**Brushless steering servo for 1/10 touring and drift cars**

**Background**
Competition drivers buy their steering servo separately, through model shops and car makers, and fit it to a chassis they already own. Chassis are low, so the servo must be low too. Drivers pay for speed, precision and finish. This is a premium product: cost matters less than performance, but spare parts and repair should be possible. We expect to sell 4,000 a year.

**Goals**
- Stall torque of 2.94 N m at 7.4 V, which is a 147 N pull on a 20 mm horn.
- 60° in 0.08 s or less at 7.4 V, unloaded.
- Hold 0.5 N m without a time limit at 40 °C ambient.
- Steer at least 60° each way. A control fault must not swing the linkage right round.
- Less than 1° of free play at the horn.
- Mass below 70 g.

**Constraints**
- The case must fit between mounting posts 44 mm apart, in a space 24 mm wide. It may be 30 mm high, without the splined shaft.
- Four 5 mm mounting holes for rubber dampers, on 49.5 x 10 mm. The mounting face is 16.5 mm above the base. The output axis lies on the centreline, 14.4 mm inward from the nearer pair of holes.
- Existing horns fit a 25-tooth spline, 5.9 mm across, with an M3 screw.
- The lead leaves low at the output end and ends in the usual three-way receiver plug at 2.54 mm pitch. Supply is 4.8 to 8.4 V.
- Track grit and spray must stay out of the moving parts. Immersion is not required.
- The maker is a small precision firm with machining, printing and sheet-metal work. Outside suppliers do casting, moulding, sintering, gear cutting, heat treatment, coating, stamping and electronics.

# The design

**Torque and speed in a 30 mm height**

The stall case sizes nearly everything: 2.94 N m on the shaft, with 147 N pulling sideways at the horn. The speed target asks for 750°/s, or 125 rpm. I choose a 17 mm inrunner that gives 17 mN m at stall and 40,200 rpm at 7.4 V. A reduction of 281:1 at an expected efficiency of 0.62 gives 17 mN m x 281 x 0.62 = 2.96 N m. It also gives 40,200 / 281 = 143 rpm, so 60° takes 0.07 s.

The motor could lie down or stand up. Lying on a 0.8 mm floor, its can reaches 17.8 mm. The gear room and roof need another 14 mm, so the case would be 31.8 mm high against 30, and the train would need a right-angle mesh. Standing, the motor takes 11 mm from pilot to tail and every mesh is a plain spur pair. It stands at the far end, 20 mm from the output.

Three meshes would be simpler than four. Split equally, each would be about 6.5:1, and a 65-tooth last wheel of module 0.5 is 33 mm across, in a space of 24. If I hold the last mesh to 4.3:1, the other two need about 8:1 each, and a 12-tooth pinion of module 0.3 then wants a wheel of 29 mm. So I use four: 9:51 and 12:52 in module 0.3, 11:37 in module 0.4 and 10:34 in module 0.5. The largest wheel is 17.5 mm over its teeth, in a bay 19.2 mm wide.

**Folding the train over the motor**

Gears 1 and 3 share one 2 mm pin, 11 mm from the output. Gear 2 has a short pin 9.6 mm further on, almost above the motor shaft. Its foot therefore stands in a bridge over the motor pinion. Wheel 2 has a hollow hub that covers the bridge like a hat, which brings its pinion up to wheel 3. The pinion of gear 3 points down to the output wheel.

The last mesh carries 2.94 N m / 8.5 mm = 346 N. I estimate its flank pressure at 2,200 MPa at stall, so the output gear, wheels 2 and 3 and the three compound pinions are 16MnCr5, case-hardened to 60 HRC. The case is only 0.2 modules deep, to keep the tooth cores tough. Wheel 1 sees little force and turns at 7,090 rpm, so it is 7075 aluminium. The motor pinion is 42CrMo4.

Sintered gears would save cutting. But a shrinkage spread of 0.3 % is 0.05 mm on the output wheel, where each tooth is thinned by only 0.012 mm for backlash. Hobbing from bar suits 4,000 a year. In the three compound gears it also lets the pinion's teeth run on, turned down, through a toothed hole in the wheel, so the teeth themselves carry the torque.

**The output shaft and its two bearings**

Two 618/6 ball bearings carry the shaft, with centres 8.45 mm apart. The tooth load is 346 / cos 20° = 368 N, acting 2 mm above the lower one. The horn pull acts 5.25 mm above the upper one. Added in the worst direction for each bearing, they give about 325 N on the upper bearing and 372 N on the lower. The static rating is 440 N.

The lower bearing nests inside the output gear, on a hollow post of the middle case. Below the teeth it would lift the wheel by 1.85 mm. The sensor's shaft comes up through the post. There is 0.1 mm of end play, so the case screws never load the balls.

The shaft is weakest in the 5 mm groove under the spline, where the M3 thread hollows it. Torsion there is about 138 MPa. Bending and the groove's sharp corners add to it, so its fatigue strength is still to be worked out.

A stop arm on the gear meets two lugs in the upper case at 95° each way, 5° beyond the controller's travel. It sweeps the side toward the lead, which wheel 3 leaves free. At stall it presses on the lugs with about 220 MPa, below the 276 MPa yield of 6061-T6.

**A case that is also gearbox and heat sink**

A plastic case would be lighter, but the winding gives off 4 W when it holds, and the bearing and pin seats must stay true. I use 6061-T6, black anodised, in three parts with joints at 4.2 and 11 mm. Die casting needs three tools, and the seats would still have to be machined. At this volume I mill from solid, from two sides. That asks for pockets open to one side and rounded inner corners. The case is 40.5 x 21 mm, and 26.8 mm high over the boss.

The middle part holds the motor, sensor, post and both pins. Four M2 x 14 screws from below clamp the stack, with 4.4 mm of thread in the upper case. Their heads sink into corner notches.

One O-ring seals the shaft above its bearing, another lies round the deck. The lower joint has a lip and a bead of sealant.

**Sensing, current and cables**

A potentiometer under the deck reads the output directly. A magnetic sensor would not wear, but it would sit 16.5 mm from the motor's magnet. An acetal Oldham disc joins the potentiometer to the gear. It takes up misalignment, and its crush ribs take up play.

The board lies on the motor's end cap and two pillars. The motor's pins are soldered straight into it, so no phase wires are needed. Three sensor wires make a 25 mm loop to a small plug, long enough to connect with the board held beside the case. The flat lead has three 1.4 mm cores, supply in the middle, and leaves through a rubber grommet clamped between the lower and middle parts.

**Putting it together and opening it again**

The bush and pins are pressed into the middle case, and the potentiometer is screwed in. Motor, board and lead are joined on the bench, the board is varnished, and the set goes in from below. Then gear 1, gear 2, the output gear and gear 3 drop on from above, in that order. The upper case comes straight down over them, and the lower case closes the bottom. For a gear change, the four screws free the upper case; the motor stays in place.

**Check against the brief**

- Stall torque: to be tested. The calculated 2.96 N m has almost no margin and rests on the expected efficiency. Below 0.616, the ratio or the motor must change.
- Speed: 0.07 s at the motor's full speed, which leaves 0.01 s for starting; to be tested.
- Holding: the current limit of 2.4 A gives 2.94 x 2.4 / 9.7 = 0.7 N m, against 0.5. Whether that lasts at 40 °C isn't shown: from 110 °C in the winding the controller cuts back further. The winding's temperature at 0.5 N m must be calculated, then tested.
- Travel: met, 90° each way.
- Control fault: the stops at 95° bear the stall torque. Running into them at full speed adds the rotor's 0.1 J, which may make the lugs yield. That peak has to be worked out, the lugs enlarged if need be, and the stop tested.
- Free play: estimated below 0.5°, to be tested.
- Mass: I specify 54 g, but my sum of the pieces is nearer 60 g. Either is below 70 g. To be weighed.
- Size: met by the case, 40.5 x 21 x 26.8 mm in 44 x 24 x 30. The grommet stands out 6 mm further, so the lead's end needs a gap 7 mm wide between its posts. The buyer has yet to be asked for it; without it a new grommet must turn the lead aside within 1.75 mm.
- Mounting, spline, horn screw, lead exit and plug: met, with 5 mm holes on 49.5 x 10 mm, face at 16.5 mm, axis 14.4 mm inward, 25 teeth on 5.92 mm, M3, lead 3 mm above the base at the output end, and three contacts at 2.54 mm.
- Supply: 4.8 to 8.4 V is to be tested at both ends. Above 7.4 V the controller must hold the current to 9.7 A, or the loads above rise.
- Grit and spray: to be tested. The screws have no seals of their own.
- Repair: met for the gears, behind four screws. Motor and board are soldered together and are changed as a set.
- Cost: not costed.

Some weak spots stay open. There is no slip clutch, so a crash goes straight into the teeth, and the last two meshes bear stall only briefly. Crash load and tooth life need a sum before release; if the teeth fall short, they must be widened or a clutch must go in. The plug's contacts are good for about 3 A, while stall draws 9.7 A, so the controller cuts back after 0.3 s. If repeated stalls overheat them, the buyer must be asked for a separate supply lead. The pinions have only 0.008 mm of play on their pins. That needs bores honed after hardening, which must be bought outside.

design.py (build123d, millimetres) builds the pieces and their assembly, and ends with product, the parts list, where each made piece names the folder of its shop programs. Its other words: bodies: what moves as one, the first standing still; joins: how the copies of a body hold; joints: a tree, each at 0 in the pose drawn; stops: copies that meet at the end of a range; couples: gears, screws, belts and cables; cables: drawn only; order: each copy with the way it comes from, and how far; show: about six seconds of the product at work; yearly: how many are made in a year; spec: the ratings, loads, sizes and flows of such a product; drives: what moves each axis; tolerances: datums, sizes and fits that matter, by piece. Part 1 of 2:

FILE: design.py
"""Low-profile brushless steering servo: aluminium case in three parts, four spur meshes, 25-tooth spline."""

from math import acos, cos, degrees, pi, radians, sin, tan

from build123d import *

# The origin lies on the floor under the output axis; the case parts and the output gear keep these heights.

# Body
LENGTH, WIDTH, HEIGHT = 40.5, 21.0, 26.2
CORNER_R = 1.5
AXIS_FROM_END = 9.9
NEAR_Y = -AXIS_FROM_END
MID_Y = NEAR_Y + LENGTH / 2
FAR_Y = NEAR_Y + LENGTH
LOWER_SEAM, UPPER_SEAM = 4.2, 11.0
SEAM_BREAK = 0.15
TOP_BEVEL, TOP_BEVEL_ANGLE = 0.7, 30
TOP_BEVEL_H = TOP_BEVEL / tan(radians(TOP_BEVEL_ANGLE))
BOSS_D, BOSS_H = 13.4, 0.6
BOSS_TOP = HEIGHT + BOSS_H
SHAFT_HOLE_D = 6.2

# Ears
EAR_SPAN, EAR_W, EAR_Z, EAR_T = 54.7, 19.2, 16.5, 2.4
EAR_R, EAR_ROOT_R = 1.0, 2.1
MOUNT_ALONG, MOUNT_ACROSS, MOUNT_D, MOUNT_SLOT = 49.5, 10.0, 5.0, 3.7
MOUNT_HOLES = [(i * MOUNT_ACROSS / 2, MID_Y + j * MOUNT_ALONG / 2) for j in (-1, 1) for i in (-1, 1)]

# Angle scale and label
TICK_R, TICK_STEP, TICKS_A_SIDE = 8.25, 15, 6
TICK_L, TICK_W, TICK_DEPTH = 1.4, 0.65, 0.3  # round-ended vee grooves
TICK_ANGLES = [90 + side * k * TICK_STEP for side in (-1, 1) for k in range(1, TICKS_A_SIDE + 1)]
LINE_BALL_D, LINE_DEPTH, LINE_FROM = 1.0, 0.3, 7.7  # centre line and index mark are round grooves
LABEL_AT, LABEL_W, LABEL_L, LABEL_R = (-5.5, 17.7), 7.8, 14.2, 1.3
LABEL_DEPTH, LABEL_T, LABEL_PLAY = 0.3, 0.25, 0.1

# Case screws M2 x 14, pan head, and their corner notches
SCREW_INSET, NOTCH_H, NOTCH_R = 2.3, 1.4, 2.4
CASE_SCREWS = [(i * (WIDTH / 2 - SCREW_INSET), MID_Y + j * (LENGTH / 2 - SCREW_INSET)) for j in (-1, 1) for i in (-1, 1)]
M2, M2_PITCH, M2_CLEAR, M2_LENGTH, M2_HEAD_D, M2_HEAD_H = 2.0, 0.4, 2.2, 14.0, 3.5, 1.3
M2_TAP_DEPTH, M2_DRILL_DEPTH = 5.2, 6.4
M16, M16_PITCH, M16_CLEAR, M16_LENGTH, M16_HEAD_D, M16_HEAD_H = 1.6, 0.35, 1.8, 4.0, 2.8, 0.5

# Fits, on the diameter or across
RUN, PRESS, LIGHT_PRESS, SPIGOT_PLAY = 0.03, 0.02, 0.01, 0.06
SLIP = 0.008  # g6: the gear pins, and the journals that slide into the ball bearings
LEAD_IN, MID_LEAD_IN, SMALL_LEAD_IN = 0.3, 0.2, 0.1

# Gear train, motor first: module, teeth of the pinion, teeth of the wheel, shift of the pinion
MESHES = {1: (0.3, 9, 51, 0.5), 2: (0.3, 12, 52, 0.5), 3: (0.4, 11, 37, 0.6), 4: (0.5, 10, 34, 0.5)}
PRESSURE_ANGLE = 20
THINNING = {0.3: 0.015, 0.4: 0.015, 0.5: 0.012}  # of each tooth, by module: 0.25 deg at the output, and under 0.5 with the slip fits
TIP_RELIEF, ROOT_BLEND = 0.2, 0.25  # in modules; the pinions' tips are shortened to keep a land
CASE_HRC, CASE_DEPTH = 60, 0.2  # depth in modules, so that the teeth keep a tough core; the last mesh has 2200 MPa at stall
PINION = {n - 1: (m, small, x) for n, (m, small, big, x) in MESHES.items()}  # 0 is the motor's
WHEEL = {n: (m, big, -x) for n, (m, small, big, x) in MESHES.items()}  # 4 is the output gear
CENTRES = {n: m * (small + big) / 2 for n, (m, small, big, x) in MESHES.items()}
STEP = {n: big / small for n, (m, small, big, x) in MESHES.items()}
RATIO = STEP[1] * STEP[2] * STEP[3] * STEP[4]
PIN_Y = CENTRES[4]
MOTOR_Y = PIN_Y + CENTRES[1]
SHORT_PIN_Y = PIN_Y + CENTRES[2]

# Heights and widths in the train
WHEEL_Z = {1: 12.3, 2: 13.55, 3: 19.6, 4: 15.2}
FACE = {1: 1.0, 2: 1.3, 3: 2.2, 4: 4.2}
PINION_Z = {0: 12.2, 1: 12.2, 2: 16.4, 3: 15.1}
PINION_L = {0: 1.3, 1: 2.85, 2: 5.35, 3: 6.7}  # each stack floats 0.15 under its bush
STUB_D = {1: 3.8, 2: 4.6, 3: 5.2}  # each pinion's teeth run on, turned down, through its wheel
STUB_L = {1: 1.1, 2: 2.45, 3: 2.2}
STUB_PLAY, SOCKET_D = 0.02, {1: 3.35, 2: 4.0, 3: 4.5}
HUB_D, HUB_BORE, HUB_H, HUB_ROOF = 8.8, 7.2, 5.3, 2.2  # wheel 2 stands over the bridge like a hat

# The pins stand still: their feet are pressed into the middle case, their tips slide into the cover's bushes
PIN_D, PIN_TOP, PIN_ROOM_D, PIN_ROOM_TOP = 2.0, 24.2, 2.4, 24.4
BUSH_D, BUSH_L = 3.0, 2.0
DECK_BUSH_Z, UPPER_BUSH_Z = PINION_Z[1] - BUSH_L, 21.9
SHORT_PIN_Z = PINION_Z[2] - BUSH_L
CENTRE_PIN_L, SHORT_PIN_L = PIN_TOP - DECK_BUSH_Z, PIN_TOP - SHORT_PIN_Z
PIN_FOOT_L, VENT_D = BUSH_L - SMALL_LEAD_IN, 1.5

SPLINE_D, SPLINE_TOP, SPLINE_FROM = 5.92, 31.0, BOSS_TOP
SPLINE_TEETH, SPLINE_ROOT_D = 25, 5.15
RUN_OUT_D, RUN_OUT_W = 5.0, 0.4  # the serrations end in a groove, above the seal
JOURNAL_TOP = SPLINE_FROM - RUN_OUT_W
TIP_D, TIP_H = 5.2, 0.8
M3, M3_PITCH, M3_SINK_D = 3.0, 0.5, 3.7
M3_TAP_DEPTH, M3_DRILL_DEPTH, DRILL_POINT = 5.5, 6.5, 140
PUNCH_AT, PUNCH_D = 2.2, 0.5
SHOULDER_D, SKIRT_D = 6.6, 15.0
TRAVEL, OVERTRAVEL = 90, 5
STOP_AT = TRAVEL + OVERTRAVEL  # the controller never reaches the stops
ARM_R, ARM_W, ARM_TOP = 7.6, 2.5, 21.75  # the stop arm lands flat on a lug, with 220 MPa at stall

# Two open ball bearings 618/6, static rating 440 N. A stall with the horn's pull puts 330 N on the upper and 370 N on the lower
BEARING_BORE, BEARING_D, BEARING_W = 6.0, 13.0, 3.5
UPPER_BEARING_Z, LOWER_BEARING_Z = 22.0, 13.55
JOURNAL_D, SEAT_D = BEARING_BORE - SLIP, BEARING_D - LIGHT_PRESS
POST_BAND = (-0.01, 0.004)  # about JOURNAL_D; its upper limit is that of 6 g6
RELIEF_D, RING_RELIEF, END_PLAY = 11.6, 0.15, 0.1
SHOULDER_Z = UPPER_BEARING_Z - END_PLAY  # so the case screws never load the balls

# O-rings: 6 x 0.8 on the journal, squeezed 15 %, and 31 x 0.6 round the deck, squeezed 20 %
SHAFT_CORD, GLAND_D, GLAND_TOP, SHAFT_SEAL_Z = 0.8, 7.35, 26.4, 25.95
DECK_CORD, GROOVE_Z, GROOVE_W, GROOVE_DEPTH = 0.6, 11.4, 0.8, 0.45
GROOVE_INSET = SPIGOT_PLAY / 2 + GROOVE_DEPTH

# Inside of the upper case
WALL, BAY_CUT, BAY_R = 0.9, 5.4, 3.1
LUG_Z, SEAT_Z, ROOF_Z = 19.6, UPPER_BEARING_Z, 25.2
LUG_FROM, LUG_L, POCKET_R = 6.6, 3.0, 2.1
RIB_W, RIB_FROM = 5.2, 7.6

# Middle case
LIP_H, LIP_T = 0.8, 0.8
DECK_Z, RECESS_Z, RECESS_D = 12.7, 12.1, 16.1
CEILING_Z, WEB_Z, WEB_FROM, MOTOR_RING = 10.6, 9.7, 8.4, 0.9
POST_D, POST_BORE, POST_TOP = 7.4, 3.2, 16.85
YOKE_W, YOKE_Z = 3.6, 13.3
BRIDGE_D, BRIDGE_UNDER, BRIDGE_TOP, BLEND_R = 6.8, 13.7, PINION_Z[2], 1.1
MOTOR_PLAY, BELL_PLAY = 0.1, 0.2
GATE_W, GATE_L = 8.0, 8.2
PILLAR_D, PILLAR_TAP_DEPTH, PILLAR_DRILL_DEPTH = 3.2, 4.0, 4.8

# Lower case
FLOOR_T, REBATE_Z, TRAY_CUT = 0.8, 3.2, 6.8
FILM_T, FILM_PLAY = 0.1, 0.2

# Brushless motor
MOTOR_D, CAN_L, MOTOR_FACE_Z = 17.0, 8.3, 11.5
CAP_T, TAIL_D, TAIL_H, TAIL_PLAY = 0.6, 10.0, 1.6, 0.2  # 11 long from pilot to tail
BELL_D, BELL_H, PILOT_D, PILOT_H = 13.0, 2.0, 5.0, 0.5
MOTOR_SHAFT_D, MOTOR_SHAFT_L, MOTOR_FLAT = 1.2, 2.0, 0.15
MAGNET_D, MAGNET_L, AIR_GAP = 7.0, 6.0, 0.25
MOTOR_SCREW_X, MOTOR_THREAD = 5.0, 3.3
TERMINAL_R, TERMINAL_L = 6.5, 1.8
PHASE_PIN_D, PHASE_ANGLES = 0.8, (220, 270, 320)
HALL_PIN_D, HALL_ANGLES = 0.4, (45, 63, 81, 99, 117, 135)  # three Hall sensors, their supply, and the winding's thermistor

# Potentiometer and its coupling
POT_D, POT_H, POT_FLANGE_T, POT_EAR_W, POT_SCREW_X = 9.0, 4.2, 1.4, 3.4, 6.5
POT_PILOT_D, POT_PILOT_H, POT_SHAFT_D = 4.0, 0.8, 3.0
POT_TIP_D, POT_FLAT_X = 2.0, 0.5
WIPER_D, WIPER_T = 7.4, 1.2
POT_LUGS, POT_LUG_W, POT_LUG_T, POT_LUG_L = [(3.3, y) for y in (-1.2, 0, 1.2)], 0.7, 0.3, 1.2
KEY_L, KEY_W, KEY_NOSE_R, KEY_HEEL_R, KEY_DEPTH = 4.4, 3.6, 1.5, 0.6, 1.8  # the gear's socket takes the coupling one way round
KEY_PILOT_D, CHIP_ROOM = 3.5, 1.5  # the pilot runs on: it takes the broach's chips, and later the stub of the coupling's gate
COUPLING_FLOAT, COUPLING_H = 0.2, 1.7
CRUSH_R, CRUSH_H, CRUSH_PITCH = 0.3, 0.06, 1.1
KEY_Z = LOWER_BEARING_Z + BEARING_W + RING_RELIEF
COUPLING_Z = KEY_Z + KEY_DEPTH - COUPLING_H

# Control board: it lies on the motor's end cap and on two pillars of the middle case
BOARD_T, BOARD_PLAY, BOARD_NOTCH = 0.8, 0.15, 3.2
BOARD_TOP = MOTOR_FACE_Z - CAN_L - CAP_T
BOARD_Z = BOARD_TOP - BOARD_T
BOARD_SCREWS, BOARD_SCREW_HOLE_D = [(side * 5.0, -3.8) for side in (-1, 1)], 1.7
POWER_HOLE_D, SIGNAL_HOLE_D = 1.15, 0.65
LEAD_PADS = [(x, -5.3) for x in (-2.0, 0, 2.0)]

# The potentiometer's socket and plug: JST SUR, three poles at 0.8, 1.75 high when mated
SENSOR_AT, SENSOR_PITCH, SENSOR_WIRE_D = (-5.9, 0.0), 0.8, 0.4
HEADER_L, HEADER_W, HEADER_H, HEADER_FLOOR = 4.6, 2.0, 1.2, 0.3
JACK_L, JACK_W, JACK_H, JACK_KEY = 3.8, 1.3, 1.45, 0.4

# Lead, grommet and plug
CORE_D = 1.4
LEAD_Z = 3.0
COLLAR_W, COLLAR_H, COLLAR_L = 6.4, 4.0, 1.3
SLEEVE_ROOT, SLEEVE_TIP, GROMMET_L, GROMMET_R = (6.0, 3.4), (5.1, 2.7), 6.0, 0.6
NECK_W, NECK_H = 5.8, 3.0  # the middle case squeezes the neck by 0.3, and so it grips the lead
FLANGE_W, FLANGE_L, FLANGE_SEAT_L, FLANGE_SEAT_R = 7.6, 1.0, 3.0, 1.1
LEAD_WAY = [(1.7, -28.0, 2.2), (3.2, -39.5, 1.4), (5.0, -50.5, CORE_D / 2 + 0.1)]
PLUG_AT, PLUG_TURN = (10.0, -80.0), 10
PLUG_W, PLUG_L, PLUG_T, PLUG_PITCH = 7.9, 14.0, 2.6, 2.54  # receiver socket, 0.64 square pins at 2.54
PLUG_KEY, PLUG_MOUTH, PLUG_ENTRY = (0.9, 9.0, 0.7), 1.0, 1.7

UP = (Align.CENTER, Align.CENTER, Align.MIN)
DOWN = (Align.CENTER, Align.CENTER, Align.MAX)


def polar(r, angle, centre=(0, 0)):
    return (centre[0] + r * cos(radians(angle)), centre[1] + r * sin(radians(angle)))


def tip_d(gear):
    module, teeth, shift = gear
    return module * (teeth + 2 + 2 * shift - (TIP_RELIEF if shift > 0 else 0))


def root_d(gear):
    module, teeth, shift = gear
    return module * (teeth - 2.5 + 2 * shift)


PHASE_PINS = [polar(TERMINAL_R, a) for a in PHASE_ANGLES]
HALL_PINS = [polar(TERMINAL_R, a) for a in HALL_ANGLES]


# Outlines that several features share

def level(z, sketch):
    return Plane.XY.offset(z) * sketch


def half_section(*corners):
    """Half of a round piece's section, as (diameter, height) corners."""
    with BuildSketch(Plane.XZ) as section:
        with BuildLine():
            Polyline(*[(d / 2, z) for d, z in corners], close=True)
        make_face()
    return section.sketch


def tooth_outline(gear, tip=None, thicker=0.0):
    """Involute teeth with rounded roots, the first on +X; tip cuts them to another diameter."""
    module, teeth, shift = gear
    angle = radians(PRESSURE_ANGLE)
    base, root, top = module * teeth / 2 * cos(angle), root_d(gear) / 2, (tip or tip_d(gear)) / 2
    involute = lambda a: tan(a) - a
    at_pitch = (module * (pi / 2 + 2 * shift * tan(angle)) - THINNING[module] + thicker) / (module * teeth)
    half = lambda r: degrees(at_pitch + involute(angle) - involute(acos(min(base / r, 1))))
    blend = ROOT_BLEND * module
    foot = root + blend
    flank = [(root + blend * (1 - cos(t)), half(foot) + degrees(blend * (1 - sin(t)) / root)) for t in (0, pi / 4)]
    flank += [(r, half(r)) for r in (foot + (top - foot) * (k / 4) ** 1.3 for k in range(5))]
    with BuildLine() as tooth:
        for side in (-1, 1):
            Spline(*[polar(r, side * a) for r, a in flank])
        ThreePointArc(polar(top, -half(top)), (top, 0), polar(top, half(top)))
        ThreePointArc(polar(root, flank[0][1]), polar(root, 180 / teeth), polar(root, 360 / teeth - flank[0][1]))
    with BuildSketch() as outline:
        make_face([place * edge for place in PolarLocations(0, teeth) for edge in tooth.edges()])
    return outline.sketch


def stub_socket(n):
    """The toothed hole of a wheel: tight on the tips of its pinion's stub teeth, which key it."""
    with BuildSketch() as outline:
        add(tooth_outline(PINION[n], STUB_D[n], STUB_PLAY))
        Circle(SOCKET_D[n] / 2)
    return outline.sketch


def spline_corners():
    """Straight-sided serrations, a tooth on +X."""
    pitch = 360 / SPLINE_TEETH
    tooth = [(SPLINE_ROOT_D, -0.45), (SPLINE_D, -0.1), (SPLINE_D, 0.1), (SPLINE_ROOT_D, 0.45)]
    return [polar(d / 2, (k + share) * pitch) for k in range(SPLINE_TEETH) for d, share in tooth]


def body_outline():
    with BuildSketch() as outline:
        with Locations((0, MID_Y)):
            RectangleRounded(WIDTH, LENGTH, CORNER_R)
    return outline.sketch


def bay_outline(inset=0.0, cut=BAY_CUT):
    """The room inside the walls, its corners cut off for the screws."""
    with BuildSketch() as outline:
        with Locations((0, MID_Y)):
            Rectangle(WIDTH - 2 * (WALL + inset), LENGTH - 2 * (WALL + inset))
        chamfer(outline.vertices(), cut - 2 * inset * tan(radians(22.5)))
        fillet(outline.vertices(), BAY_R - inset)
    return outline.sketch


def ear_outline():
    with BuildSketch() as outline:
        add(body_outline())
        with Locations((0, MID_Y)):
            RectangleRounded(EAR_W, EAR_SPAN, EAR_R)
        roots = [v for v in outline.vertices() if abs(abs(v.X) - EAR_W / 2) < 0.01 and NEAR_Y < v.Y < FAR_Y]
        fillet(roots, EAR_ROOT_R)
    return outline.sketch


def part_of_bay(y0, y1, inset=0.0):
    with BuildSketch() as outline:
        add(bay_outline(inset))
        with Locations((0, (y0 + y1) / 2)):
            Rectangle(WIDTH, y1 - y0, mode=Mode.INTERSECT)
    return outline.sketch


def corners_at(sketch, y):
    return [v for v in sketch.vertices() if abs(v.Y - y) < 0.01]


def wheel_room():
    """The bay at the height of wheel 3; the two lugs that it leaves stop the output gear's arm."""
    with BuildSketch() as lugs:
        with Locations(Rot(0, 0, OVERTRAVEL) * Pos(LUG_FROM, ARM_W / 2)):
            Rectangle(WIDTH, LUG_L, align=(Align.MIN, Align.MIN))
        mirror(about=Plane.YZ)
    with BuildSketch() as outline:
        add(bay_outline())
        add(lugs.sketch, mode=Mode.SUBTRACT)
        fillet([v for v in outline.vertices() if abs(v.X) > ARM_R and 0 < v.Y < PIN_Y], POCKET_R)
    return outline.sketch


def roof_pocket():
    """The hollow round the rib that carries the two pin bushes."""
    with BuildSketch() as outline:
        add(part_of_bay(RIB_FROM, FAR_Y))
        with Locations((0, SHORT_PIN_Y / 2)):
            SlotCenterToCenter(SHORT_PIN_Y, RIB_W, rotation=90, mode=Mode.SUBTRACT)
        fillet(corners_at(outline, RIB_FROM), POCKET_R)
    return outline.sketch


def room_outline(far):
    """The hollow of the middle case; at the lead's end it narrows between the blocks that carry the board's pillars."""
    near, (x, y) = NEAR_Y + WALL + LIP_T, BOARD_SCREWS[1]
    blocks = y + PILLAR_D / 2
    with BuildSketch() as outline:
        with Locations((0, blocks)):
            Rectangle(WIDTH - 2 * (WALL + LIP_T), far - blocks, align=(Align.CENTER, Align.MIN))
            Rectangle(2 * x - PILLAR_D, blocks - near, align=(Align.CENTER, Align.MAX))
        fillet([v for v in corners_at(outline, blocks) if abs(v.X) < x], PILLAR_D / 2)
        fillet(corners_at(outline, near) + [v for v in corners_at(outline, blocks) if abs(v.X) > x + PILLAR_D / 2], POCKET_R)
    return outline.sketch


def board_room():
    """It reaches to the ring round the motor."""
    with BuildSketch() as outline:
        add(room_outline(MOTOR_Y))
        with Locations((0, MOTOR_Y)):
            Circle(MOTOR_D / 2 + MOTOR_RING, mode=Mode.SUBTRACT)
        fillet(outline.vertices().sort_by(Axis.Y)[-2:], POCKET_R)
    return outline.sketch


def sensor_room():
    with BuildSketch() as outline:
        add(room_outline(WEB_FROM))
        fillet(corners_at(outline, WEB_FROM), POCKET_R)
    return outline.sketch


def gate_outline():
    with BuildSketch() as outline:
        with Locations((0, NEAR_Y)):
            RectangleRounded(GATE_W, GATE_L, POCKET_R)
    return outline.sketch


def post_outline():
    """The shoulder of the lower bearing, flat on the side of wheel 1."""
    with BuildSketch() as outline:
        Circle(POST_D / 2)
        with Locations((0, BEARING_BORE / 2 + RUN)):
            Rectangle(POST_D, POST_D, align=(Align.CENTER, Align.MIN), mode=Mode.SUBTRACT)
    return outline.sketch


def yoke_outline():
    """The rib across the deck: it braces the post and takes the potentiometer's screws."""
    with BuildSketch() as outline:
        SlotCenterToCenter(2 * POT_SCREW_X, YOKE_W)
        add(post_outline())
        fillet([v for v in outline.vertices() if abs(abs(v.Y) - YOKE_W / 2) < 0.01 and abs(v.X) < POST_D / 2], BLEND_R)
    return outline.sketch


def recess_outline():
    """The shallow well in which wheel 1 runs clear."""
    with BuildSketch() as outline:
        with Locations((0, PIN_Y)):
            Circle(RECESS_D / 2)
        add(post_outline(), mode=Mode.SUBTRACT)
    return outline.sketch


def bridge_outline():
    """The bridge over the motor pinion holds the short pin; it is cut back so that wheel 1 drops straight past it."""
    with BuildSketch() as outline:
        with Locations((0, SHORT_PIN_Y)):
            Circle(BRIDGE_D / 2)
        add(recess_outline(), mode=Mode.SUBTRACT)
    return outline.sketch


def arm_outline():
    """The output gear's hub, with the stop arm along +X."""
    with BuildSketch() as outline:
        Rectangle(ARM_R, ARM_W, align=(Align.MIN, Align.CENTER))
        Circle(ARM_R, mode=Mode.INTERSECT)
        Circle(SHOULDER_D / 2)
        fillet([v for v in outline.vertices() if abs(abs(v.Y) - ARM_W / 2) < 0.01 and v.X < SHOULDER_D / 2], POCKET_R)
    return outline.sketch


def notch_outline():
    with BuildSketch() as outline:
        with Locations(*[(x + (1 if x > 0 else -1) * NOTCH_R, y + (1 if y > MID_Y else -1) * NOTCH_R) for x, y in CASE_SCREWS]):
            RectangleRounded(4 * NOTCH_R, 4 * NOTCH_R, NOTCH_R)
    return outline.sketch


def flange_seat():
    """It leaves a flat wall for the grommet's flange to pull against."""
    with BuildSketch() as outline:
        with Locations((0, NEAR_Y + WALL + FLANGE_SEAT_L / 2)):
            RectangleRounded(FLANGE_W + 2 * FLANGE_SEAT_R, FLANGE_SEAT_L, FLANGE_SEAT_R)
    return outline.sketch


def label_outline(play=0.0):
    with BuildSketch() as outline:
        RectangleRounded(LABEL_W - 2 * play, LABEL_L - 2 * play, LABEL_R - play)
    return outline.sketch


def key_outline(shorter=0.0):
    """The output gear's socket or, shorter, the coupling in it."""
    with BuildSketch() as outline:
        Rectangle(KEY_L - shorter, KEY_W)
        fillet(outline.vertices().group_by(Axis.X)[-1], KEY_NOSE_R)
        fillet(outline.vertices().group_by(Axis.X)[0], KEY_HEEL_R)
    return outline.sketch


def coupling_hole():
    """A D, drawn out along Y, so that the potentiometer's tip goes in one way round."""
    with BuildSketch() as outline:
        SlotCenterToCenter(COUPLING_FLOAT, POT_TIP_D, rotation=90)
        split(bisect_by=Plane.YZ.offset(POT_FLAT_X), keep=Keep.BOTTOM)
    return outline.sketch


def jack_outline(less=0.0):
    """The sensor plug's nose, keyed by two cut corners; the socket grips it."""
    with BuildSketch() as outline:
        Rectangle(JACK_L - less, JACK_W - less)
        chamfer(outline.vertices().group_by(Axis.Y)[0], JACK_KEY)
    return outline.sketch


def motor_shaft_outline(less=0.0):
    with BuildSketch() as outline:
        Circle((MOTOR_SHAFT_D - less) / 2)
        with Locations((MOTOR_SHAFT_D / 2 - MOTOR_FLAT, 0)):
            Rectangle(MOTOR_SHAFT_D, MOTOR_SHAFT_D, align=(Align.MIN, Align.CENTER), mode=Mode.SUBTRACT)
    return outline.sketch


def tray_outline(inset):
    """Board or film: it follows the tray of the lower case, and keeps clear of the grommet."""
    with BuildSketch() as outline:
        add(bay_outline(inset, TRAY_CUT))
        with Locations((0, NEAR_Y)):
            Rectangle(WIDTH, 2 * BOARD_NOTCH, mode=Mode.SUBTRACT)
    return outline.sketch


# Case

def make_upper_case():
    seat_top = UPPER_BEARING_Z + BEARING_W
    with BuildPart() as case:
        extrude(level(UPPER_SEAM, body_outline()), amount=HEIGHT - TOP_BEVEL_H - UPPER_SEAM)
        extrude(case.faces().sort_by(Axis.Z)[-1], amount=TOP_BEVEL_H, taper=TOP_BEVEL_ANGLE)
        chamfer(case.edges().group_by(Axis.Z)[0], SEAM_BREAK)
        revolve(half_section((0, HEIGHT), (BOSS_D, HEIGHT), (BOSS_D, BOSS_TOP - SEAM_BREAK), (BOSS_D - 2 * SEAM_BREAK, BOSS_TOP), (0, BOSS_TOP)))

        # Ears, their holes slotted open to the ends
        extrude(level(EAR_Z, ear_outline()), amount=EAR_T)
        with BuildSketch(Plane.XY.offset(EAR_Z)):
            with Locations(*MOUNT_HOLES):
                Circle(MOUNT_D / 2)
            with Locations(*[(x, y + (1 if y > MID_Y else -1) * MOUNT_D / 2) for x, y in MOUNT_HOLES]):
                Rectangle(MOUNT_SLOT, MOUNT_D)
        extrude(amount=EAR_T, mode=Mode.SUBTRACT)

        # Gear bay, stop lugs and roof
        extrude(level(UPPER_SEAM, bay_outline()), amount=LUG_Z - UPPER_SEAM, mode=Mode.SUBTRACT)
        chamfer(case.faces().sort_by(Axis.Z)[0].inner_wires()[0].edges(), LEAD_IN)
        extrude(level(LUG_Z, wheel_room()), amount=SEAT_Z - LUG_Z, mode=Mode.SUBTRACT)
        extrude(level(SEAT_Z, roof_pocket()), amount=ROOF_Z - SEAT_Z, mode=Mode.SUBTRACT)

        # Seat of the upper bearing, gland of the shaft's O-ring, seats of the pin bushes
        revolve(half_section((0, SEAT_Z), (SEAT_D + 2 * MID_LEAD_IN, SEAT_Z), (SEAT_D, SEAT_Z + MID_LEAD_IN), (SEAT_D, seat_top),
                             (RELIEF_D, seat_top), (RELIEF_D, seat_top + RING_RELIEF), (GLAND_D, seat_top + RING_RELIEF), (GLAND_D, GLAND_TOP),
                             (SHAFT_HOLE_D, GLAND_TOP), (SHAFT_HOLE_D, BOSS_TOP), (0, BOSS_TOP)), mode=Mode.SUBTRACT)
        with Locations((0, PIN_Y, SEAT_Z), (0, SHORT_PIN_Y, SEAT_Z)):
            Cylinder(BUSH_D / 2, UPPER_BUSH_Z + BUSH_L - SEAT_Z, align=UP, mode=Mode.SUBTRACT)
            Cylinder(PIN_ROOM_D / 2, PIN_ROOM_TOP - SEAT_Z, align=UP, mode=Mode.SUBTRACT)
            Cone(BUSH_D / 2 + MID_LEAD_IN, BUSH_D / 2, MID_LEAD_IN, align=UP, mode=Mode.SUBTRACT)

        # M2 for the case screws
        with Locations(*[(x, y, UPPER_SEAM) for x, y in CASE_SCREWS]):
            Cylinder(M2 / 2, M2_TAP_DEPTH, align=UP, mode=Mode.SUBTRACT)
            Cylinder((M2 - M2_PITCH) / 2, M2_DRILL_DEPTH, align=UP, mode=Mode.SUBTRACT)

        # Label recess and angle scale
        extrude(Pos(*LABEL_AT, HEIGHT) * label_outline(), amount=-LABEL_DEPTH, mode=Mode.SUBTRACT)
        with BuildSketch(Plane.XY.offset(HEIGHT)):
            for angle in TICK_ANGLES:
                with Locations(polar(TICK_R, angle)):
                    SlotOverall(TICK_L, TICK_W, rotation=angle)
        extrude(amount=TICK_DEPTH, dir=(0, 0, -1), taper=45, mode=Mode.SUBTRACT)
        line_z = HEIGHT + LINE_BALL_D / 2 - LINE_DEPTH
        with BuildSketch(Plane.XY.offset(line_z)):
            with Locations((0, LINE_FROM + LENGTH / 2), (0, -LINE_FROM - LENGTH / 2)):
                SlotCenterToCenter(LENGTH, LINE_BALL_D, rotation=90)
            split(bisect_by=Plane.YZ)
        revolve(axis=Axis((0, 0, line_z), (0, 1, 0)), mode=Mode.SUBTRACT)
    return case.part


def make_middle_case():
    lip_z, spigot = LOWER_SEAM - LIP_H, bay_outline(SPIGOT_PLAY / 2)
    with BuildPart() as case:
        extrude(level(LOWER_SEAM, body_outline()), amount=UPPER_SEAM - LOWER_SEAM)
        chamfer(case.edges().group_by(Axis.Z)[0] + case.edges().group_by(Axis.Z)[-1], SEAM_BREAK)

        # The deck rises into the upper case and a lip drops into the lower one
        extrude(level(lip_z, spigot), amount=DECK_Z - lip_z)
        chamfer(case.edges().group_by(Axis.Z)[-1], LEAD_IN)
        chamfer(case.edges().group_by(Axis.Z)[0], SEAM_BREAK)
        extrude(level(GROOVE_Z, spigot - bay_outline(GROOVE_INSET)), amount=GROOVE_W, mode=Mode.SUBTRACT)
        extrude(level(RECESS_Z, recess_outline()), amount=DECK_Z - RECESS_Z, mode=Mode.SUBTRACT)
        extrude(level(DECK_Z, yoke_outline()), amount=YOKE_Z - DECK_Z)
        extrude(level(DECK_Z, bridge_outline()), amount=BRIDGE_TOP - DECK_Z)
        extrude(level(YOKE_Z, post_outline()), amount=LOWER_BEARING_Z - YOKE_Z)
        with Locations((0, 0, LOWER_BEARING_Z)):
            Cylinder(JOURNAL_D / 2, POST_TOP - LOWER_BEARING_Z, align=UP)
        chamfer(case.edges().group_by(Axis.Z)[-1], LEAD_IN)

        # Rooms for board and potentiometer, the gate for the lead, and the board's pillars
        extrude(level(lip_z, board_room()), amount=WEB_Z - lip_z, mode=Mode.SUBTRACT)
        extrude(level(WEB_Z, sensor_room()), amount=CEILING_Z - WEB_Z, mode=Mode.SUBTRACT)
        extrude(level(lip_z, gate_outline()), amount=LIP_H, mode=Mode.SUBTRACT)
        with Locations(*[(x, y, BOARD_TOP) for x, y in BOARD_SCREWS]):
            Cylinder(PILLAR_D / 2, lip_z - BOARD_TOP, align=UP)
            Cylinder(M16 / 2, PILLAR_TAP_DEPTH, align=UP, mode=Mode.SUBTRACT)
            Cylinder((M16 - M16_PITCH) / 2, PILLAR_DRILL_DEPTH, align=UP, mode=Mode.SUBTRACT)
        with Locations((0, 0, CEILING_Z)):
            Cylinder(POST_BORE / 2, POST_TOP - CEILING_Z, align=UP, mode=Mode.SUBTRACT)
            Cylinder(POT_PILOT_D / 2, POT_PILOT_H + LEAD_IN, align=UP, mode=Mode.SUBTRACT)
            with GridLocations(2 * POT_SCREW_X, 0, 2, 1):
                Cylinder(M16 / 2, YOKE_Z - CEILING_Z, align=UP, mode=Mode.SUBTRACT)

        # Motor pocket; its pilot bore runs on under the bridge and opens the window for the first mesh
        with Locations((0, MOTOR_Y, lip_z)):
            Cylinder((MOTOR_D + MOTOR_PLAY) / 2, WEB_Z - lip_z, align=UP, mode=Mode.SUBTRACT)
            Cylinder((BELL_D + BELL_PLAY) / 2, MOTOR_FACE_Z - lip_z, align=UP, mode=Mode.SUBTRACT)
            Cylinder(PILOT_D / 2, BRIDGE_UNDER - lip_z, align=UP, mode=Mode.SUBTRACT)
            with GridLocations(2 * MOTOR_SCREW_X, 0, 2, 1):
                Cylinder(M16_CLEAR / 2, DECK_Z - lip_z, align=UP, mode=Mode.SUBTRACT)

        # Seat of the centre pin's bush, vented seat of the short pin, and the ways of the case screws
        for y, seat, mouth, floor in ((PIN_Y, BUSH_D, RECESS_Z, DECK_BUSH_Z), (SHORT_PIN_Y, PIN_D, BRIDGE_TOP, SHORT_PIN_Z)):
            with Locations((0, y, mouth)):
                Cylinder(seat / 2, mouth - floor, align=DOWN, mode=Mode.SUBTRACT)
                Cone(seat / 2, seat / 2 + SMALL_LEAD_IN, SMALL_LEAD_IN, align=DOWN, mode=Mode.SUBTRACT)
        with Locations((0, SHORT_PIN_Y, SHORT_PIN_Z)):
            Cylinder(VENT_D / 2, SHORT_PIN_Z - BRIDGE_UNDER, align=DOWN, mode=Mode.SUBTRACT)
        with Locations(*[(x, y, UPPER_SEAM) for x, y in CASE_SCREWS]):
            Hole(M2_CLEAR / 2)
    return case.part


def make_lower_case():
    with BuildPart() as case:
        extrude(body_outline(), amount=LOWER_SEAM)
        chamfer(case.edges().group_by(Axis.Z)[0] + case.edges().group_by(Axis.Z)[-1], SEAM_BREAK)
        extrude(notch_outline(), amount=NOTCH_H, mode=Mode.SUBTRACT)

        # Rebate for the lip, tray for the board, and the grommet's notch and seat
        extrude(level(REBATE_Z, bay_outline()), amount=LOWER_SEAM - REBATE_Z, mode=Mode.SUBTRACT)
        extrude(level(FLOOR_T, bay_outline(0, TRAY_CUT)), amount=REBATE_Z - FLOOR_T, mode=Mode.SUBTRACT)
        with Locations((0, NEAR_Y, LEAD_Z)):
            Box(NECK_W, 2 * (WALL + FLANGE_L), NECK_H, mode=Mode.SUBTRACT)
        extrude(level(LEAD_Z - NECK_H / 2, flange_seat()), amount=NECK_H, mode=Mode.SUBTRACT)
        with Locations(*[(x, y, LOWER_SEAM) for x, y in CASE_SCREWS]):
            Hole(M2_CLEAR / 2)
    return case.part


def make_label():
    with BuildPart() as label:
        extrude(label_outline(LABEL_PLAY), amount=LABEL_T)
    return label.part


def make_insulator():
    with BuildPart() as film:
        extrude(tray_outline(FILM_PLAY), amount=FILM_T)
    return film.part


def grommet_section(width, height, y):
    with BuildSketch(Plane.XZ.offset(-y)) as section:
        RectangleRounded(width, height, GROMMET_R)
    return section.sketch


def make_grommet():
    """Its origin lies where the lead passes the outer face of the case."""
    with BuildPart() as grommet:
        loft([grommet_section(*SLEEVE_TIP, -GROMMET_L), grommet_section(*SLEEVE_ROOT, -COLLAR_L)])
        extrude(grommet_section(COLLAR_W, COLLAR_H, 0), amount=COLLAR_L, dir=(0, -1, 0))
        # Neck in the notch, and a flange behind the wall
        Box(NECK_W, WALL, NECK_H, align=(Align.CENTER, Align.MIN, Align.CENTER))
        extrude(grommet_section(FLANGE_W, NECK_H, WALL), amount=FLANGE_L, dir=(0, 1, 0))
        with BuildSketch(Plane.XZ):
            SlotCenterToCenter(2 * CORE_D, CORE_D)
        extrude(amount=GROMMET_L, both=True, mode=Mode.SUBTRACT)
    return grommet.part


# Gear train

def make_output_gear():
    z0, z1, seat_top = WHEEL_Z[4], WHEEL_Z[4] + FACE[4], LOWER_BEARING_Z + BEARING_W
    sink, core = (M3_SINK_D - M3) / 2, M3 - M3_PITCH
    with BuildPart() as gear:
        # Spline, with its tip chamfered
        with BuildSketch(Plane.XY.offset(SPLINE_FROM)):
            Polygon(*spline_corners(), align=None)
        extrude(amount=SPLINE_TOP - SPLINE_FROM)
        revolve(half_section((TIP_D, SPLINE_TOP), (2 * SPLINE_D - TIP_D, SPLINE_TOP), (2 * SPLINE_D - TIP_D, SPLINE_TOP - 2 * TIP_H)), mode=Mode.SUBTRACT)

        # Journal for the upper bearing and the O-ring, shoulder, stop arm, wheel and skirt
        revolve(half_section((0, ARM_TOP), (SHOULDER_D, ARM_TOP), (SHOULDER_D, SHOULDER_Z), (JOURNAL_D, SHOULDER_Z), (JOURNAL_D, JOURNAL_TOP - SMALL_LEAD_IN),
                             (JOURNAL_D - 2 * SMALL_LEAD_IN, JOURNAL_TOP), (RUN_OUT_D, JOURNAL_TOP), (RUN_OUT_D, SPLINE_FROM), (0, SPLINE_FROM)))
        extrude(level(z1, arm_outline()), amount=ARM_TOP - z1)
        extrude(level(z0, tooth_outline(WHEEL[4])), amount=FACE[4])
        with Locations((0, 0, LOWER_BEARING_Z)):
            Cylinder(SKIRT_D / 2, z0 - LOWER_BEARING_Z, align=UP)

        # Thread of the horn screw, and the punch mark of neutral
        with Locations((0, 0, SPLINE_TOP)):
            Cone(M3 / 2, M3_SINK_D / 2, sink, align=DOWN, mode=Mode.SUBTRACT)
            Cylinder(M3 / 2, M3_TAP_DEPTH, align=DOWN, mode=Mode.SUBTRACT)
            Cylinder(core / 2, M3_DRILL_DEPTH, align=DOWN, mode=Mode.SUBTRACT)
        with Locations((0, 0, SPLINE_TOP - M3_DRILL_DEPTH)):
            Cone(0, core / 2, core / 2 / tan(radians(DRILL_POINT / 2)), align=DOWN, mode=Mode.SUBTRACT)
        with Locations((PUNCH_AT, 0, SPLINE_TOP)):
            Cone(0, PUNCH_D / 2, PUNCH_D / 2, align=DOWN, mode=Mode.SUBTRACT)

        # Seat of the lower bearing, and the socket of the coupling with room for the broach's chips
        revolve(half_section((0, LOWER_BEARING_Z), (SEAT_D + 2 * LEAD_IN, LOWER_BEARING_Z), (SEAT_D, LOWER_BEARING_Z + LEAD_IN), (SEAT_D, seat_top),
                             (RELIEF_D, seat_top), (RELIEF_D, KEY_Z), (0, KEY_Z)), mode=Mode.SUBTRACT)
        extrude(level(KEY_Z, key_outline()), amount=KEY_DEPTH, mode=Mode.SUBTRACT)
        with Locations((0, 0, KEY_Z)):
            Cylinder(KEY_PILOT_D / 2, KEY_DEPTH + CHIP_ROOM, align=UP, mode=Mode.SUBTRACT)
    return gear.part


def tooth_lead_in(n):
    """What is turned off the free end of a pinion, so that its wheel's teeth slide in."""
    tip, end = tip_d(PINION[n]), PINION_L[n]
    return half_section((tip - 2 * MID_LEAD_IN, end), (tip + 2 * MID_LEAD_IN, end), (tip + 2 * MID_LEAD_IN, end - 2 * MID_LEAD_IN))


def pinion(n):
    """Its stub end stands on the origin, and it runs, greased, on its pin."""
    stub = STUB_D[n] + PRESS
    with BuildPart() as part:
        extrude(tooth_outline(PINION[n]), amount=PINION_L[n])
        revolve(half_section((stub - 2 * SMALL_LEAD_IN, 0), (stub, SMALL_LEAD_IN), (stub, STUB_L[n]), (2 * stub, STUB_L[n]), (2 * stub, 0)), mode=Mode.SUBTRACT)
        revolve(tooth_lead_in(n), mode=Mode.SUBTRACT)
        Hole(PIN_D / 2)
        chamfer([e for e in part.edges().filter_by(GeomType.CIRCLE) if abs(e.radius - PIN_D / 2) < 0.01], SMALL_LEAD_IN)
    return part.part


def make_pinion_1():
    return pinion(1)


def make_pinion_2():
    return pinion(2)


def make_pinion_3():
    return pinion(3)


def make_motor_pinion():
    with BuildPart() as part:
        extrude(tooth_outline(PINION[0]), amount=PINION_L[0])
        revolve(tooth_lead_in(0), mode=Mode.SUBTRACT)
        extrude(motor_shaft_outline(LIGHT_PRESS), amount=PINION_L[0], mode=Mode.SUBTRACT)
        mouth = MOTOR_SHAFT_D / 2 + SMALL_LEAD_IN
        Cone(mouth, 0, mouth, align=UP, mode=Mode.SUBTRACT)
    return part.part


def make_wheel_1():
    with BuildPart() as wheel:
        extrude(tooth_outline(WHEEL[1]), amount=FACE[1])
        extrude(stub_socket(1), amount=FACE[1], mode=Mode.SUBTRACT)
    return wheel.part


def make_wheel_2():
    with BuildPart() as wheel:
        extrude(tooth_outline(WHEEL[2]), amount=FACE[2])
        Cylinder(HUB_D / 2, HUB_H, align=UP)
        chamfer(wheel.edges().group_by(Axis.Z)[-1], LEAD_IN)
        Cylinder(HUB_BORE / 2, HUB_H - HUB_ROOF, align=UP, mode=Mode.SUBTRACT)
        extrude(stub_socket(2), amount=HUB_H, mode=Mode.SUBTRACT)
    return wheel.part


def make_wheel_3():
    with BuildPart() as wheel:
        extrude(tooth_outline(WHEEL[3]), amount=FACE[3])
        extrude(stub_socket(3), amount=FACE[3], mode=Mode.SUBTRACT)
    return wheel.part


def gear_pin(length):
    foot, shank = PIN_D + LIGHT_PRESS, PIN_D - SLIP
    with BuildPart() as pin:
        revolve(half_section((0, 0), (foot - 2 * MID_LEAD_IN, 0), (foot, MID_LEAD_IN), (foot, PIN_FOOT_L), (shank, PIN_FOOT_L),
                             (shank, length - LEAD_IN), (shank - 2 * LEAD_IN, length), (0, length)))
    return pin.part


def make_centre_pin():
    return gear_pin(CENTRE_PIN_L)


def make_short_pin():
    return gear_pin(SHORT_PIN_L)


def make_bush():
    with BuildPart() as bush:
        Cylinder((BUSH_D + PRESS) / 2, BUSH_L, align=UP)
        Hole(PIN_D / 2)
        chamfer(bush.edges().filter_by(GeomType.CIRCLE), SMALL_LEAD_IN)
    return bush.part


def make_coupling():
    """An Oldham disc: it can slide along X in the gear's socket, and the potentiometer's tip along Y in it."""
    sunk = CRUSH_R - CRUSH_H
    with BuildPart() as coupling:
        extrude(key_outline(COUPLING_FLOAT), amount=COUPLING_H)
        extrude(coupling_hole(), amount=COUPLING_H, mode=Mode.SUBTRACT)
        chamfer(coupling.faces().sort_by(Axis.Z)[0].inner_wires()[0].edges(), LEAD_IN)
        chamfer(coupling.faces().sort_by(Axis.Z)[-1].outer_wire().edges(), MID_LEAD_IN)
        # Tapered ribs crush on the driving faces, so that the sensor follows without play
        with GridLocations(CRUSH_PITCH, KEY_W - 2 * sunk, 2, 2):
            Cone(CRUSH_R, CRUSH_R / 2, COUPLING_H - MID_LEAD_IN, align=UP)
        with Locations(*[(POT_FLAT_X + sunk, side * CRUSH_PITCH / 2, LEAD_IN) for side in (-1, 1)]):
            Cone(CRUSH_R / 2, CRUSH_R, COUPLING_H - LEAD_IN, align=UP)
    return coupling.part


def make_board():
    with BuildPart() as board:
        extrude(tray_outline(BOARD_PLAY), amount=BOARD_T)
        with Locations((0, MOTOR_Y)):
            Hole((TAIL_D + TAIL_PLAY) / 2)
        with Locations(*BOARD_SCREWS):
            Hole(BOARD_SCREW_HOLE_D / 2)
        with Locations(*LEAD_PADS, *[(x, MOTOR_Y + y) for x, y in PHASE_PINS]):
            Hole(POWER_HOLE_D / 2)
        with Locations(*[(x, MOTOR_Y + y) for x, y in HALL_PINS]):
            Hole(SIGNAL_HOLE_D / 2)
    return board.part


# Bought parts

def terminal_pins():
    with BuildSketch(Plane.XY.offset(-CAN_L)) as pins:
        with Locations(*PHASE_PINS):
            Circle(PHASE_PIN_D / 2)
        with Locations(*HALL_PINS):
            Circle(HALL_PIN_D / 2)
    return pins.sketch


def make_motor():
    """Can, wound stator and sensors; the origin of the motor's parts is the middle of the mounting face."""
    with BuildPart() as motor:
        revolve(half_section((0, -CAN_L), (MOTOR_D, -CAN_L), (MOTOR_D, -BELL_H - LEAD_IN), (MOTOR_D - 2 * LEAD_IN, -BELL_H),
                             (BELL_D, -BELL_H), (BELL_D, 0), (PILOT_D - RUN, 0), (PILOT_D - RUN, PILOT_H), (0, PILOT_H)))
        with Locations((0, 0, -CAN_L / 2)):
            Cylinder(MAGNET_D / 2 + AIR_GAP, MAGNET_L + END_PLAY, mode=Mode.SUBTRACT)
        Hole((MOTOR_SHAFT_D + RUN) / 2)
        with GridLocations(2 * MOTOR_SCREW_X, 0, 2, 1):
            Cylinder(M16 / 2, MOTOR_THREAD, align=DOWN, mode=Mode.SUBTRACT)
        extrude(terminal_pins(), amount=-TERMINAL_L)
    return motor.part


def make_end_cap():
    """It keeps the board off the can, and its tail, which holds the rear bearing, centres the board."""
    with BuildPart() as cap:
        with Locations((0, 0, -CAN_L)):
            Cylinder(MOTOR_D / 2, CAP_T, align=DOWN)
            Cylinder(TAIL_D / 2, CAP_T + TAIL_H, align=DOWN)
        chamfer(cap.edges().group_by(Axis.Z)[0], LEAD_IN)
        Hole((MOTOR_SHAFT_D + RUN) / 2)
        extrude(terminal_pins(), amount=-CAP_T, mode=Mode.SUBTRACT)
    return cap.part


def make_rotor():
    foot = SMALL_LEAD_IN - CAN_L - CAP_T - TAIL_H  # the shaft's tail is open, so that it can be backed while the pinion is pressed on
    with BuildPart() as rotor:
        with Locations((0, 0, foot)):
            Cylinder(MOTOR_SHAFT_D / 2, MOTOR_SHAFT_L - foot, align=UP)
        chamfer(rotor.edges().filter_by(GeomType.CIRCLE), SMALL_LEAD_IN)
        # The flat keys the pinion, and its step stops it
        with Locations((MOTOR_SHAFT_D / 2, 0, PINION_Z[0] + SMALL_LEAD_IN - MOTOR_FACE_Z)):
            Box(2 * MOTOR_FLAT, MOTOR_SHAFT_D, MOTOR_SHAFT_L, align=UP, mode=Mode.SUBTRACT)
        with Locations((0, 0, -CAN_L / 2)):
            Cylinder(MAGNET_D / 2, MAGNET_L)
    return rotor.part


def make_potentiometer():
    """Its origin is the middle of the mounting face."""
    with BuildPart() as pot:
        Cylinder(POT_D / 2, POT_H, align=DOWN)
        Cylinder((POT_PILOT_D - RUN) / 2, POT_PILOT_H, align=UP)
        with BuildSketch():
            SlotCenterToCenter(2 * POT_SCREW_X, POT_EAR_W)
            with GridLocations(2 * POT_SCREW_X, 0, 2, 1):
                Circle(M16_CLEAR / 2, mode=Mode.SUBTRACT)
        extrude(amount=-POT_FLANGE_T)
        with Locations((0, 0, -POT_H / 2)):
            Cylinder(WIPER_D / 2 + AIR_GAP, WIPER_T + END_PLAY, mode=Mode.SUBTRACT)
            Cylinder((POT_SHAFT_D + RUN) / 2, POT_H, align=UP, mode=Mode.SUBTRACT)
        with Locations(*[(x, y, -POT_H) for x, y in POT_LUGS]):
            Box(POT_LUG_T, POT_LUG_W, POT_LUG_L, align=DOWN)
    return pot.part


def make_wiper_shaft():
    tip_z = COUPLING_Z - MID_LEAD_IN - CEILING_Z
    with BuildPart() as shaft:
        with Locations((0, 0, -POT_H / 2)):
            Cylinder(WIPER_D / 2, WIPER_T)
            Cylinder(POT_SHAFT_D / 2, tip_z + POT_H / 2, align=UP)
        with BuildSketch(Plane.XY.offset(tip_z)):
            Circle(POT_TIP_D / 2)
            split(bisect_by=Plane.YZ.offset(POT_FLAT_X), keep=Keep.BOTTOM)
        extrude(amount=COUPLING_H + MID_LEAD_IN)
        chamfer(shaft.edges().group_by(Axis.Z)[-1], MID_LEAD_IN)
    return shaft.part


def make_sensor_socket():
    with BuildPart() as socket:
        Box(HEADER_L, HEADER_W, HEADER_H, align=UP)
        extrude(level(HEADER_FLOOR, jack_outline(PRESS)), amount=HEADER_H, mode=Mode.SUBTRACT)
    return socket.part


def make_sensor_plug():
    """The wires leave its head toward +Y."""
    with BuildPart() as plug:
        extrude(jack_outline(), amount=JACK_H)
        chamfer(plug.edges().group_by(Axis.Z)[0], SMALL_LEAD_IN)
        with Locations((0, 0, JACK_H)):
            Box(HEADER_L, HEADER_W, HEADER_FLOOR + JACK_H - HEADER_H, align=DOWN)
    return plug.part


def bearing_ring(inner):
    """The inner ring, or the outer one with balls and cage."""
    bore, outside, width, edge = BEARING_BORE, BEARING_D, BEARING_W, SMALL_LEAD_IN
    with BuildPart() as ring:
        if inner:
            revolve(half_section((bore + 2 * edge, 0), (POST_D, 0), (POST_D, width), (bore + 2 * edge, width), (bore, width - edge), (bore, edge)))
        else:
            revolve(half_section((POST_D + RUN, edge), (RELIEF_D, edge), (RELIEF_D, 0), (outside - 2 * edge, 0), (outside, edge), (outside, width - edge),
                                 (outside - 2 * edge, width), (RELIEF_D, width), (RELIEF_D, width - edge), (POST_D + RUN, width - edge)))
    return ring.part


def make_shaft_seal():
    with BuildPart() as ring:
        Torus((BEARING_BORE + SHAFT_CORD) / 2, SHAFT_CORD / 2)
    return ring.part


def make_deck_seal():
    """As it lies in its groove."""
    path = bay_outline(GROOVE_INSET - DECK_CORD / 2).face().outer_wire()
    with BuildPart() as ring:
        with BuildSketch(Plane(path @ 0, z_dir=path % 0)):
            Circle(DECK_CORD / 2)
        sweep(path=path)
    return ring.part


def pan_screw(d, length, head_d, head_h):
    with BuildPart() as screw:
        Cylinder(head_d / 2, head_h, align=UP)
        fillet(screw.edges().group_by(Axis.Z)[-1], head_h * 0.6)
        Cylinder(d / 2, length, align=DOWN)
        chamfer(screw.edges().group_by(Axis.Z)[0], d / 8)
        with BuildSketch(Plane.XY.offset(head_h)):
            Rectangle(d, d / 4)
            Rectangle(d / 4, d)
        extrude(amount=-head_h * 0.7, mode=Mode.SUBTRACT)
    return screw.part

def make_plug():
    """Three crimped sockets in a keyed housing; its origin is the middle of the face that the lead enters."""
    key_w, key_l, key_t = PLUG_KEY
    with BuildPart() as plug:
        Box(PLUG_W, PLUG_L, PLUG_T, align=(Align.CENTER, Align.MAX, Align.CENTER))
        chamfer(plug.edges().group_by(Axis.Y)[0], LEAD_IN)
        with Locations((-PLUG_W / 2, -PLUG_L / 2, PLUG_T / 2)):
            Box(key_w, key_l, key_t, align=(Align.MAX, Align.CENTER, Align.MAX))
        with GridLocations(PLUG_PITCH, 0, 3, 1):
            Box(PLUG_ENTRY, PLUG_L / 4, PLUG_ENTRY, mode=Mode.SUBTRACT)
            with Locations((0, -PLUG_L, 0)):
                Box(PLUG_MOUTH, PLUG_L, PLUG_MOUTH, mode=Mode.SUBTRACT)
            with Locations((0, -PLUG_L * 0.7, PLUG_T / 2)):
                Box(PLUG_ENTRY, PLUG_L / 5, 2 * LEAD_IN, mode=Mode.SUBTRACT)
    return plug.part


# Clocking: each gear stands so that a tooth of one lies in a gap of the other

def meshing(turn, n, toward):
    """The turn of the pinion of mesh n, which lies in direction toward from a wheel that stands at turn."""
    return toward + 180 - (180 - WHEEL[n][1] * (toward - turn)) / PINION[n - 1][1]


TURN = {4: -90}  # at neutral the stop arm and the punch mark point to the lead
for stage, side in ((4, 90), (3, 90), (2, -90), (1, 90)):
    TURN[stage - 1] = meshing(TURN[stage], stage, side) % (360 / PINION[stage - 1][1])
GEAR_Y = {0: MOTOR_Y, 1: PIN_Y, 2: SHORT_PIN_Y, 3: PIN_Y, 4: 0}


def on_axis(n, z):
    return Location((0, GEAR_Y[n], z), (0, 0, TURN[n]))


PLUG_PLACE = Location((*PLUG_AT, PLUG_T / 2), (0, 0, PLUG_TURN))
OVER = Rot(180, 0, 0)

if __name__ == "__main__":
    bush = make_bush()
    case_screw = pan_screw(M2, M2_LENGTH, M2_HEAD_D, M2_HEAD_H)
    small_screw = pan_screw(M16, M16_LENGTH, M16_HEAD_D, M16_HEAD_H)
    assembly = Compound(children=[
        Location() * make_middle_case(),  # Middle case-1
        Location() * make_upper_case(),  # Upper case-1
        Location() * make_lower_case(),  # Lower case-1
        *[Pos(x, y, NOTCH_H) * OVER * case_screw for x, y in CASE_SCREWS],  # Case screw
        Pos(*LABEL_AT, HEIGHT - LABEL_DEPTH) * make_label(),  # Label-1
        on_axis(4, 0) * make_output_gear(),  # Output gear-1
        on_axis(4, COUPLING_Z) * make_coupling(),  # Coupling-1
        Pos(0, 0, UPPER_BEARING_Z) * bearing_ring(True),  # Upper bearing inner ring-1
        Pos(0, 0, UPPER_BEARING_Z) * bearing_ring(False),  # Upper bearing outer ring-1
        Pos(0, 0, LOWER_BEARING_Z) * bearing_ring(True),  # Lower bearing inner ring-1
        Pos(0, 0, LOWER_BEARING_Z) * bearing_ring(False),  # Lower bearing outer ring-1
        Pos(0, 0, SHAFT_SEAL_Z) * make_shaft_seal(),  # Shaft seal-1
        Pos(0, 0, GROOVE_Z + GROOVE_W / 2) * make_deck_seal(),  # Deck seal-1
        on_axis(3, WHEEL_Z[3]) * make_wheel_3(),  # Third wheel-1
        on_axis(3, PINION_Z[3] + PINION_L[3]) * OVER * make_pinion_3(),  # Third pinion-1
        on_axis(2, WHEEL_Z[2]) * make_wheel_2(),  # Second wheel-1
        on_axis(2, PINION_Z[2]) * make_pinion_2(),  # Second pinion-1
        on_axis(1, WHEEL_Z[1]) * make_wheel_1(),  # First wheel-1
        on_axis(1, PINION_Z[1]) * make_pinion_1(),  # First pinion-1
        on_axis(0, PINION_Z[0]) * make_motor_pinion(),  # Motor pinion-1
        Pos(0, PIN_Y, DECK_BUSH_Z) * make_centre_pin(),  # Centre pin-1
        Pos(0, SHORT_PIN_Y, SHORT_PIN_Z) * make_short_pin(),  # Short pin-1
        *[Pos(0, y, z) * bush for y, z in ((PIN_Y, DECK_BUSH_Z), (PIN_Y, UPPER_BUSH_Z), (SHORT_PIN_Y, UPPER_BUSH_Z))],  # Pin bush
        Pos(0, MOTOR_Y, MOTOR_FACE_Z) * make_motor(),  # Motor stator-1
        Pos(0, MOTOR_Y, MOTOR_FACE_Z) * make_end_cap(),  # Motor end cap-1
        on_axis(0, MOTOR_FACE_Z) * make_rotor(),  # Motor rotor-1
        *[Pos(side * MOTOR_SCREW_X, MOTOR_Y, DECK_Z) * small_screw for side in (-1, 1)],  # Small screw
        Pos(0, 0, CEILING_Z) * make_potentiometer(),  # Potentiometer-1
        on_axis(4, CEILING_Z) * make_wiper_shaft(),  # Potentiometer shaft-1
        *[Pos(side * POT_SCREW_X, 0, CEILING_Z - POT_FLANGE_T) * OVER * small_screw for side in (-1, 1)],  # Small screw
        Pos(0, 0, BOARD_Z) * make_board(),  # Control board-1
        *[Pos(x, y, BOARD_Z) * OVER * small_screw for x, y in BOARD_SCREWS],  # Small screw
        Pos(*SENSOR_AT, BOARD_TOP) * make_sensor_socket(),  # Sensor socket-1
        Pos(*SENSOR_AT, BOARD_TOP + HEADER_FLOOR) * make_sensor_plug(),  # Sensor plug-1
        Pos(0, 0, FLOOR_T) * make_insulator(),  # Insulator-1
        Pos(0, NEAR_Y, LEAD_Z) * make_grommet(),  # Grommet-1
        PLUG_PLACE * make_plug(),  # Plug-1
    ])


def lead_core(k):
    """Core k of the flat lead (-1 signal, 0 supply, 1 ground), from its pad through the grommet to the plug."""
    ahead, out = (PLUG_PLACE * Pos(0, -1, 0)).position - PLUG_PLACE.position, [0, -1, 0]
    way = [[*LEAD_PADS[k + 1], BOARD_TOP + CORE_D / 2], [k * CORE_D, NEAR_Y + WALL + FLANGE_L, LEAD_Z], [k * CORE_D, NEAR_Y - GROMMET_L, LEAD_Z]]
    floor = [[x + k * CORE_D, y, z] for x, y, z in LEAD_WAY] + [list((PLUG_PLACE * Pos(k * CORE_D, 8, 0)).position)]
    end = list((PLUG_PLACE * Pos(k * PLUG_PITCH, -1, 0)).position)
    return {"d": CORE_D, "finish": "black plastic",
            "through": [["case", p, out] for p in way] + [["case", p, list(ahead)] for p in floor + [end]]}


def sensor_wire(k, colour):
    """From lug k round a loop of about 25 mm to the plug, so that it is plugged in with the board held beside the case."""
    (x, y), lane = POT_LUGS[k], (1 - k) * SENSOR_PITCH
    high, low = CEILING_Z - POT_H - POT_LUG_L + SENSOR_WIRE_D, BOARD_TOP + HEADER_FLOOR + JACK_H - SENSOR_WIRE_D / 2
    way = [([x, y, high], [1, 0, 0]), ([POT_SCREW_X + lane, POT_D / 3, high], [0, 1, 0]), ([0, POT_SCREW_X + lane, high], [-1, 0, 0]),
           ([SENSOR_AT[0] - lane, SENSOR_AT[1] + HEADER_W / 2, low], [0, -1, 0])]
    return {"d": SENSOR_WIRE_D, "finish": f"{colour} plastic", "through": [["case", at, heading] for at, heading in way]}


def hinge(name, body, n, **more):
    return {"name": name, "type": "hinge", "on": "case", "moves": body, "at": [0, GEAR_Y[n], WHEEL_Z[4]], "axis": [0, 0, 1], **more}


def thread(male, d, pitch, length, x=0.0):
    return {"male": male, "d": d, "pitch": pitch, "from": [x, 0, 0], "to": [x, 0, -length]}


def put(*copies, way=1, travel=25):
    return {"put": list(copies), "from": [0, 0, way], "travel": travel}


ANODISED = {"material": "aluminium 6061-T6", "finish": "black anodised"}
POT = "servo potentiometer 5k linear, conductive plastic, 220 deg, 3 mm shaft with D tip, with leads"
UPPER_BALLS, LOWER_BALLS = (f"ball bearing 618/6, 6 x 13 x 3.5, open, greased, C0 440 N ({place})" for place in ("upper", "lower"))
STALL_NM, HOLDING_NM, MOTOR_RPM, HORN_MM = 2.94, 0.7, 40200, 20
MOTOR = (f"brushless inrunner motor 17 x 11 with Hall sensors, thermistor and flatted shaft, 7.4 V, 0.7 ohm, 4 W continuous, "
         f"18 W peak, {MOTOR_RPM} rpm, 17 mN m at stall")
HARD_GEAR = {"material": "case-hardening steel 16MnCr5", "finish": "steel"}

product = {
    "name": "Low-profile brushless steering servo",
    "yearly": 4000,
    "pieces": {
        "Upper case": {"folder": "upper_case", **ANODISED},
        "Middle case": {"folder": "middle_case", **ANODISED},
        "Lower case": {"folder": "lower_case", **ANODISED},
        "Label": {"folder": "label", "material": "PET", "finish": "#3c4858 plastic"},
        "Insulator": {"folder": "insulator", "material": "PET", "finish": "white plastic"},
        "Grommet": {"folder": "grommet", "material": "rubber NBR", "finish": "black rubber"},
        "Output gear": {"folder": "output_gear", **HARD_GEAR, "finish": "nickel"},
        "Third wheel": {"folder": "third_wheel", **HARD_GEAR},
        "Third pinion": {"folder": "third_pinion", **HARD_GEAR},
        "Second wheel": {"folder": "second_wheel", **HARD_GEAR},
        "Second pinion": {"folder": "second_pinion", **HARD_GEAR},
        "First wheel": {"folder": "first_wheel", "material": "aluminium 7075-T6", "finish": "aluminium"},
        "First pinion": {"folder": "first_pinion", **HARD_GEAR},
        "Motor pinion": {"folder": "motor_pinion", "material": "alloy steel 42CrMo4", "finish": "steel"},
        "Centre pin": {"folder": "centre_pin", "material": "bearing steel 100Cr6", "finish": "steel"},
        "Short pin": {"folder": "short_pin", "material": "bearing steel 100Cr6", "finish": "steel"},
        "Pin bush": {"folder": "pin_bush", "material": "phosphor bronze", "finish": "bronze"},
        "Coupling": {"folder": "coupling", "material": "acetal (POM)", "finish": "white plastic"},
        "Control board": {"folder": "control_board", "material": "FR4", "finish": "green plastic"},
        "Motor stator": {"bought": MOTOR, "material": "steel", "finish": "steel", "grams": 8.8,
                         "threads": [thread(False, M16, M16_PITCH, MOTOR_THREAD, side * MOTOR_SCREW_X) for side in (-1, 1)]},
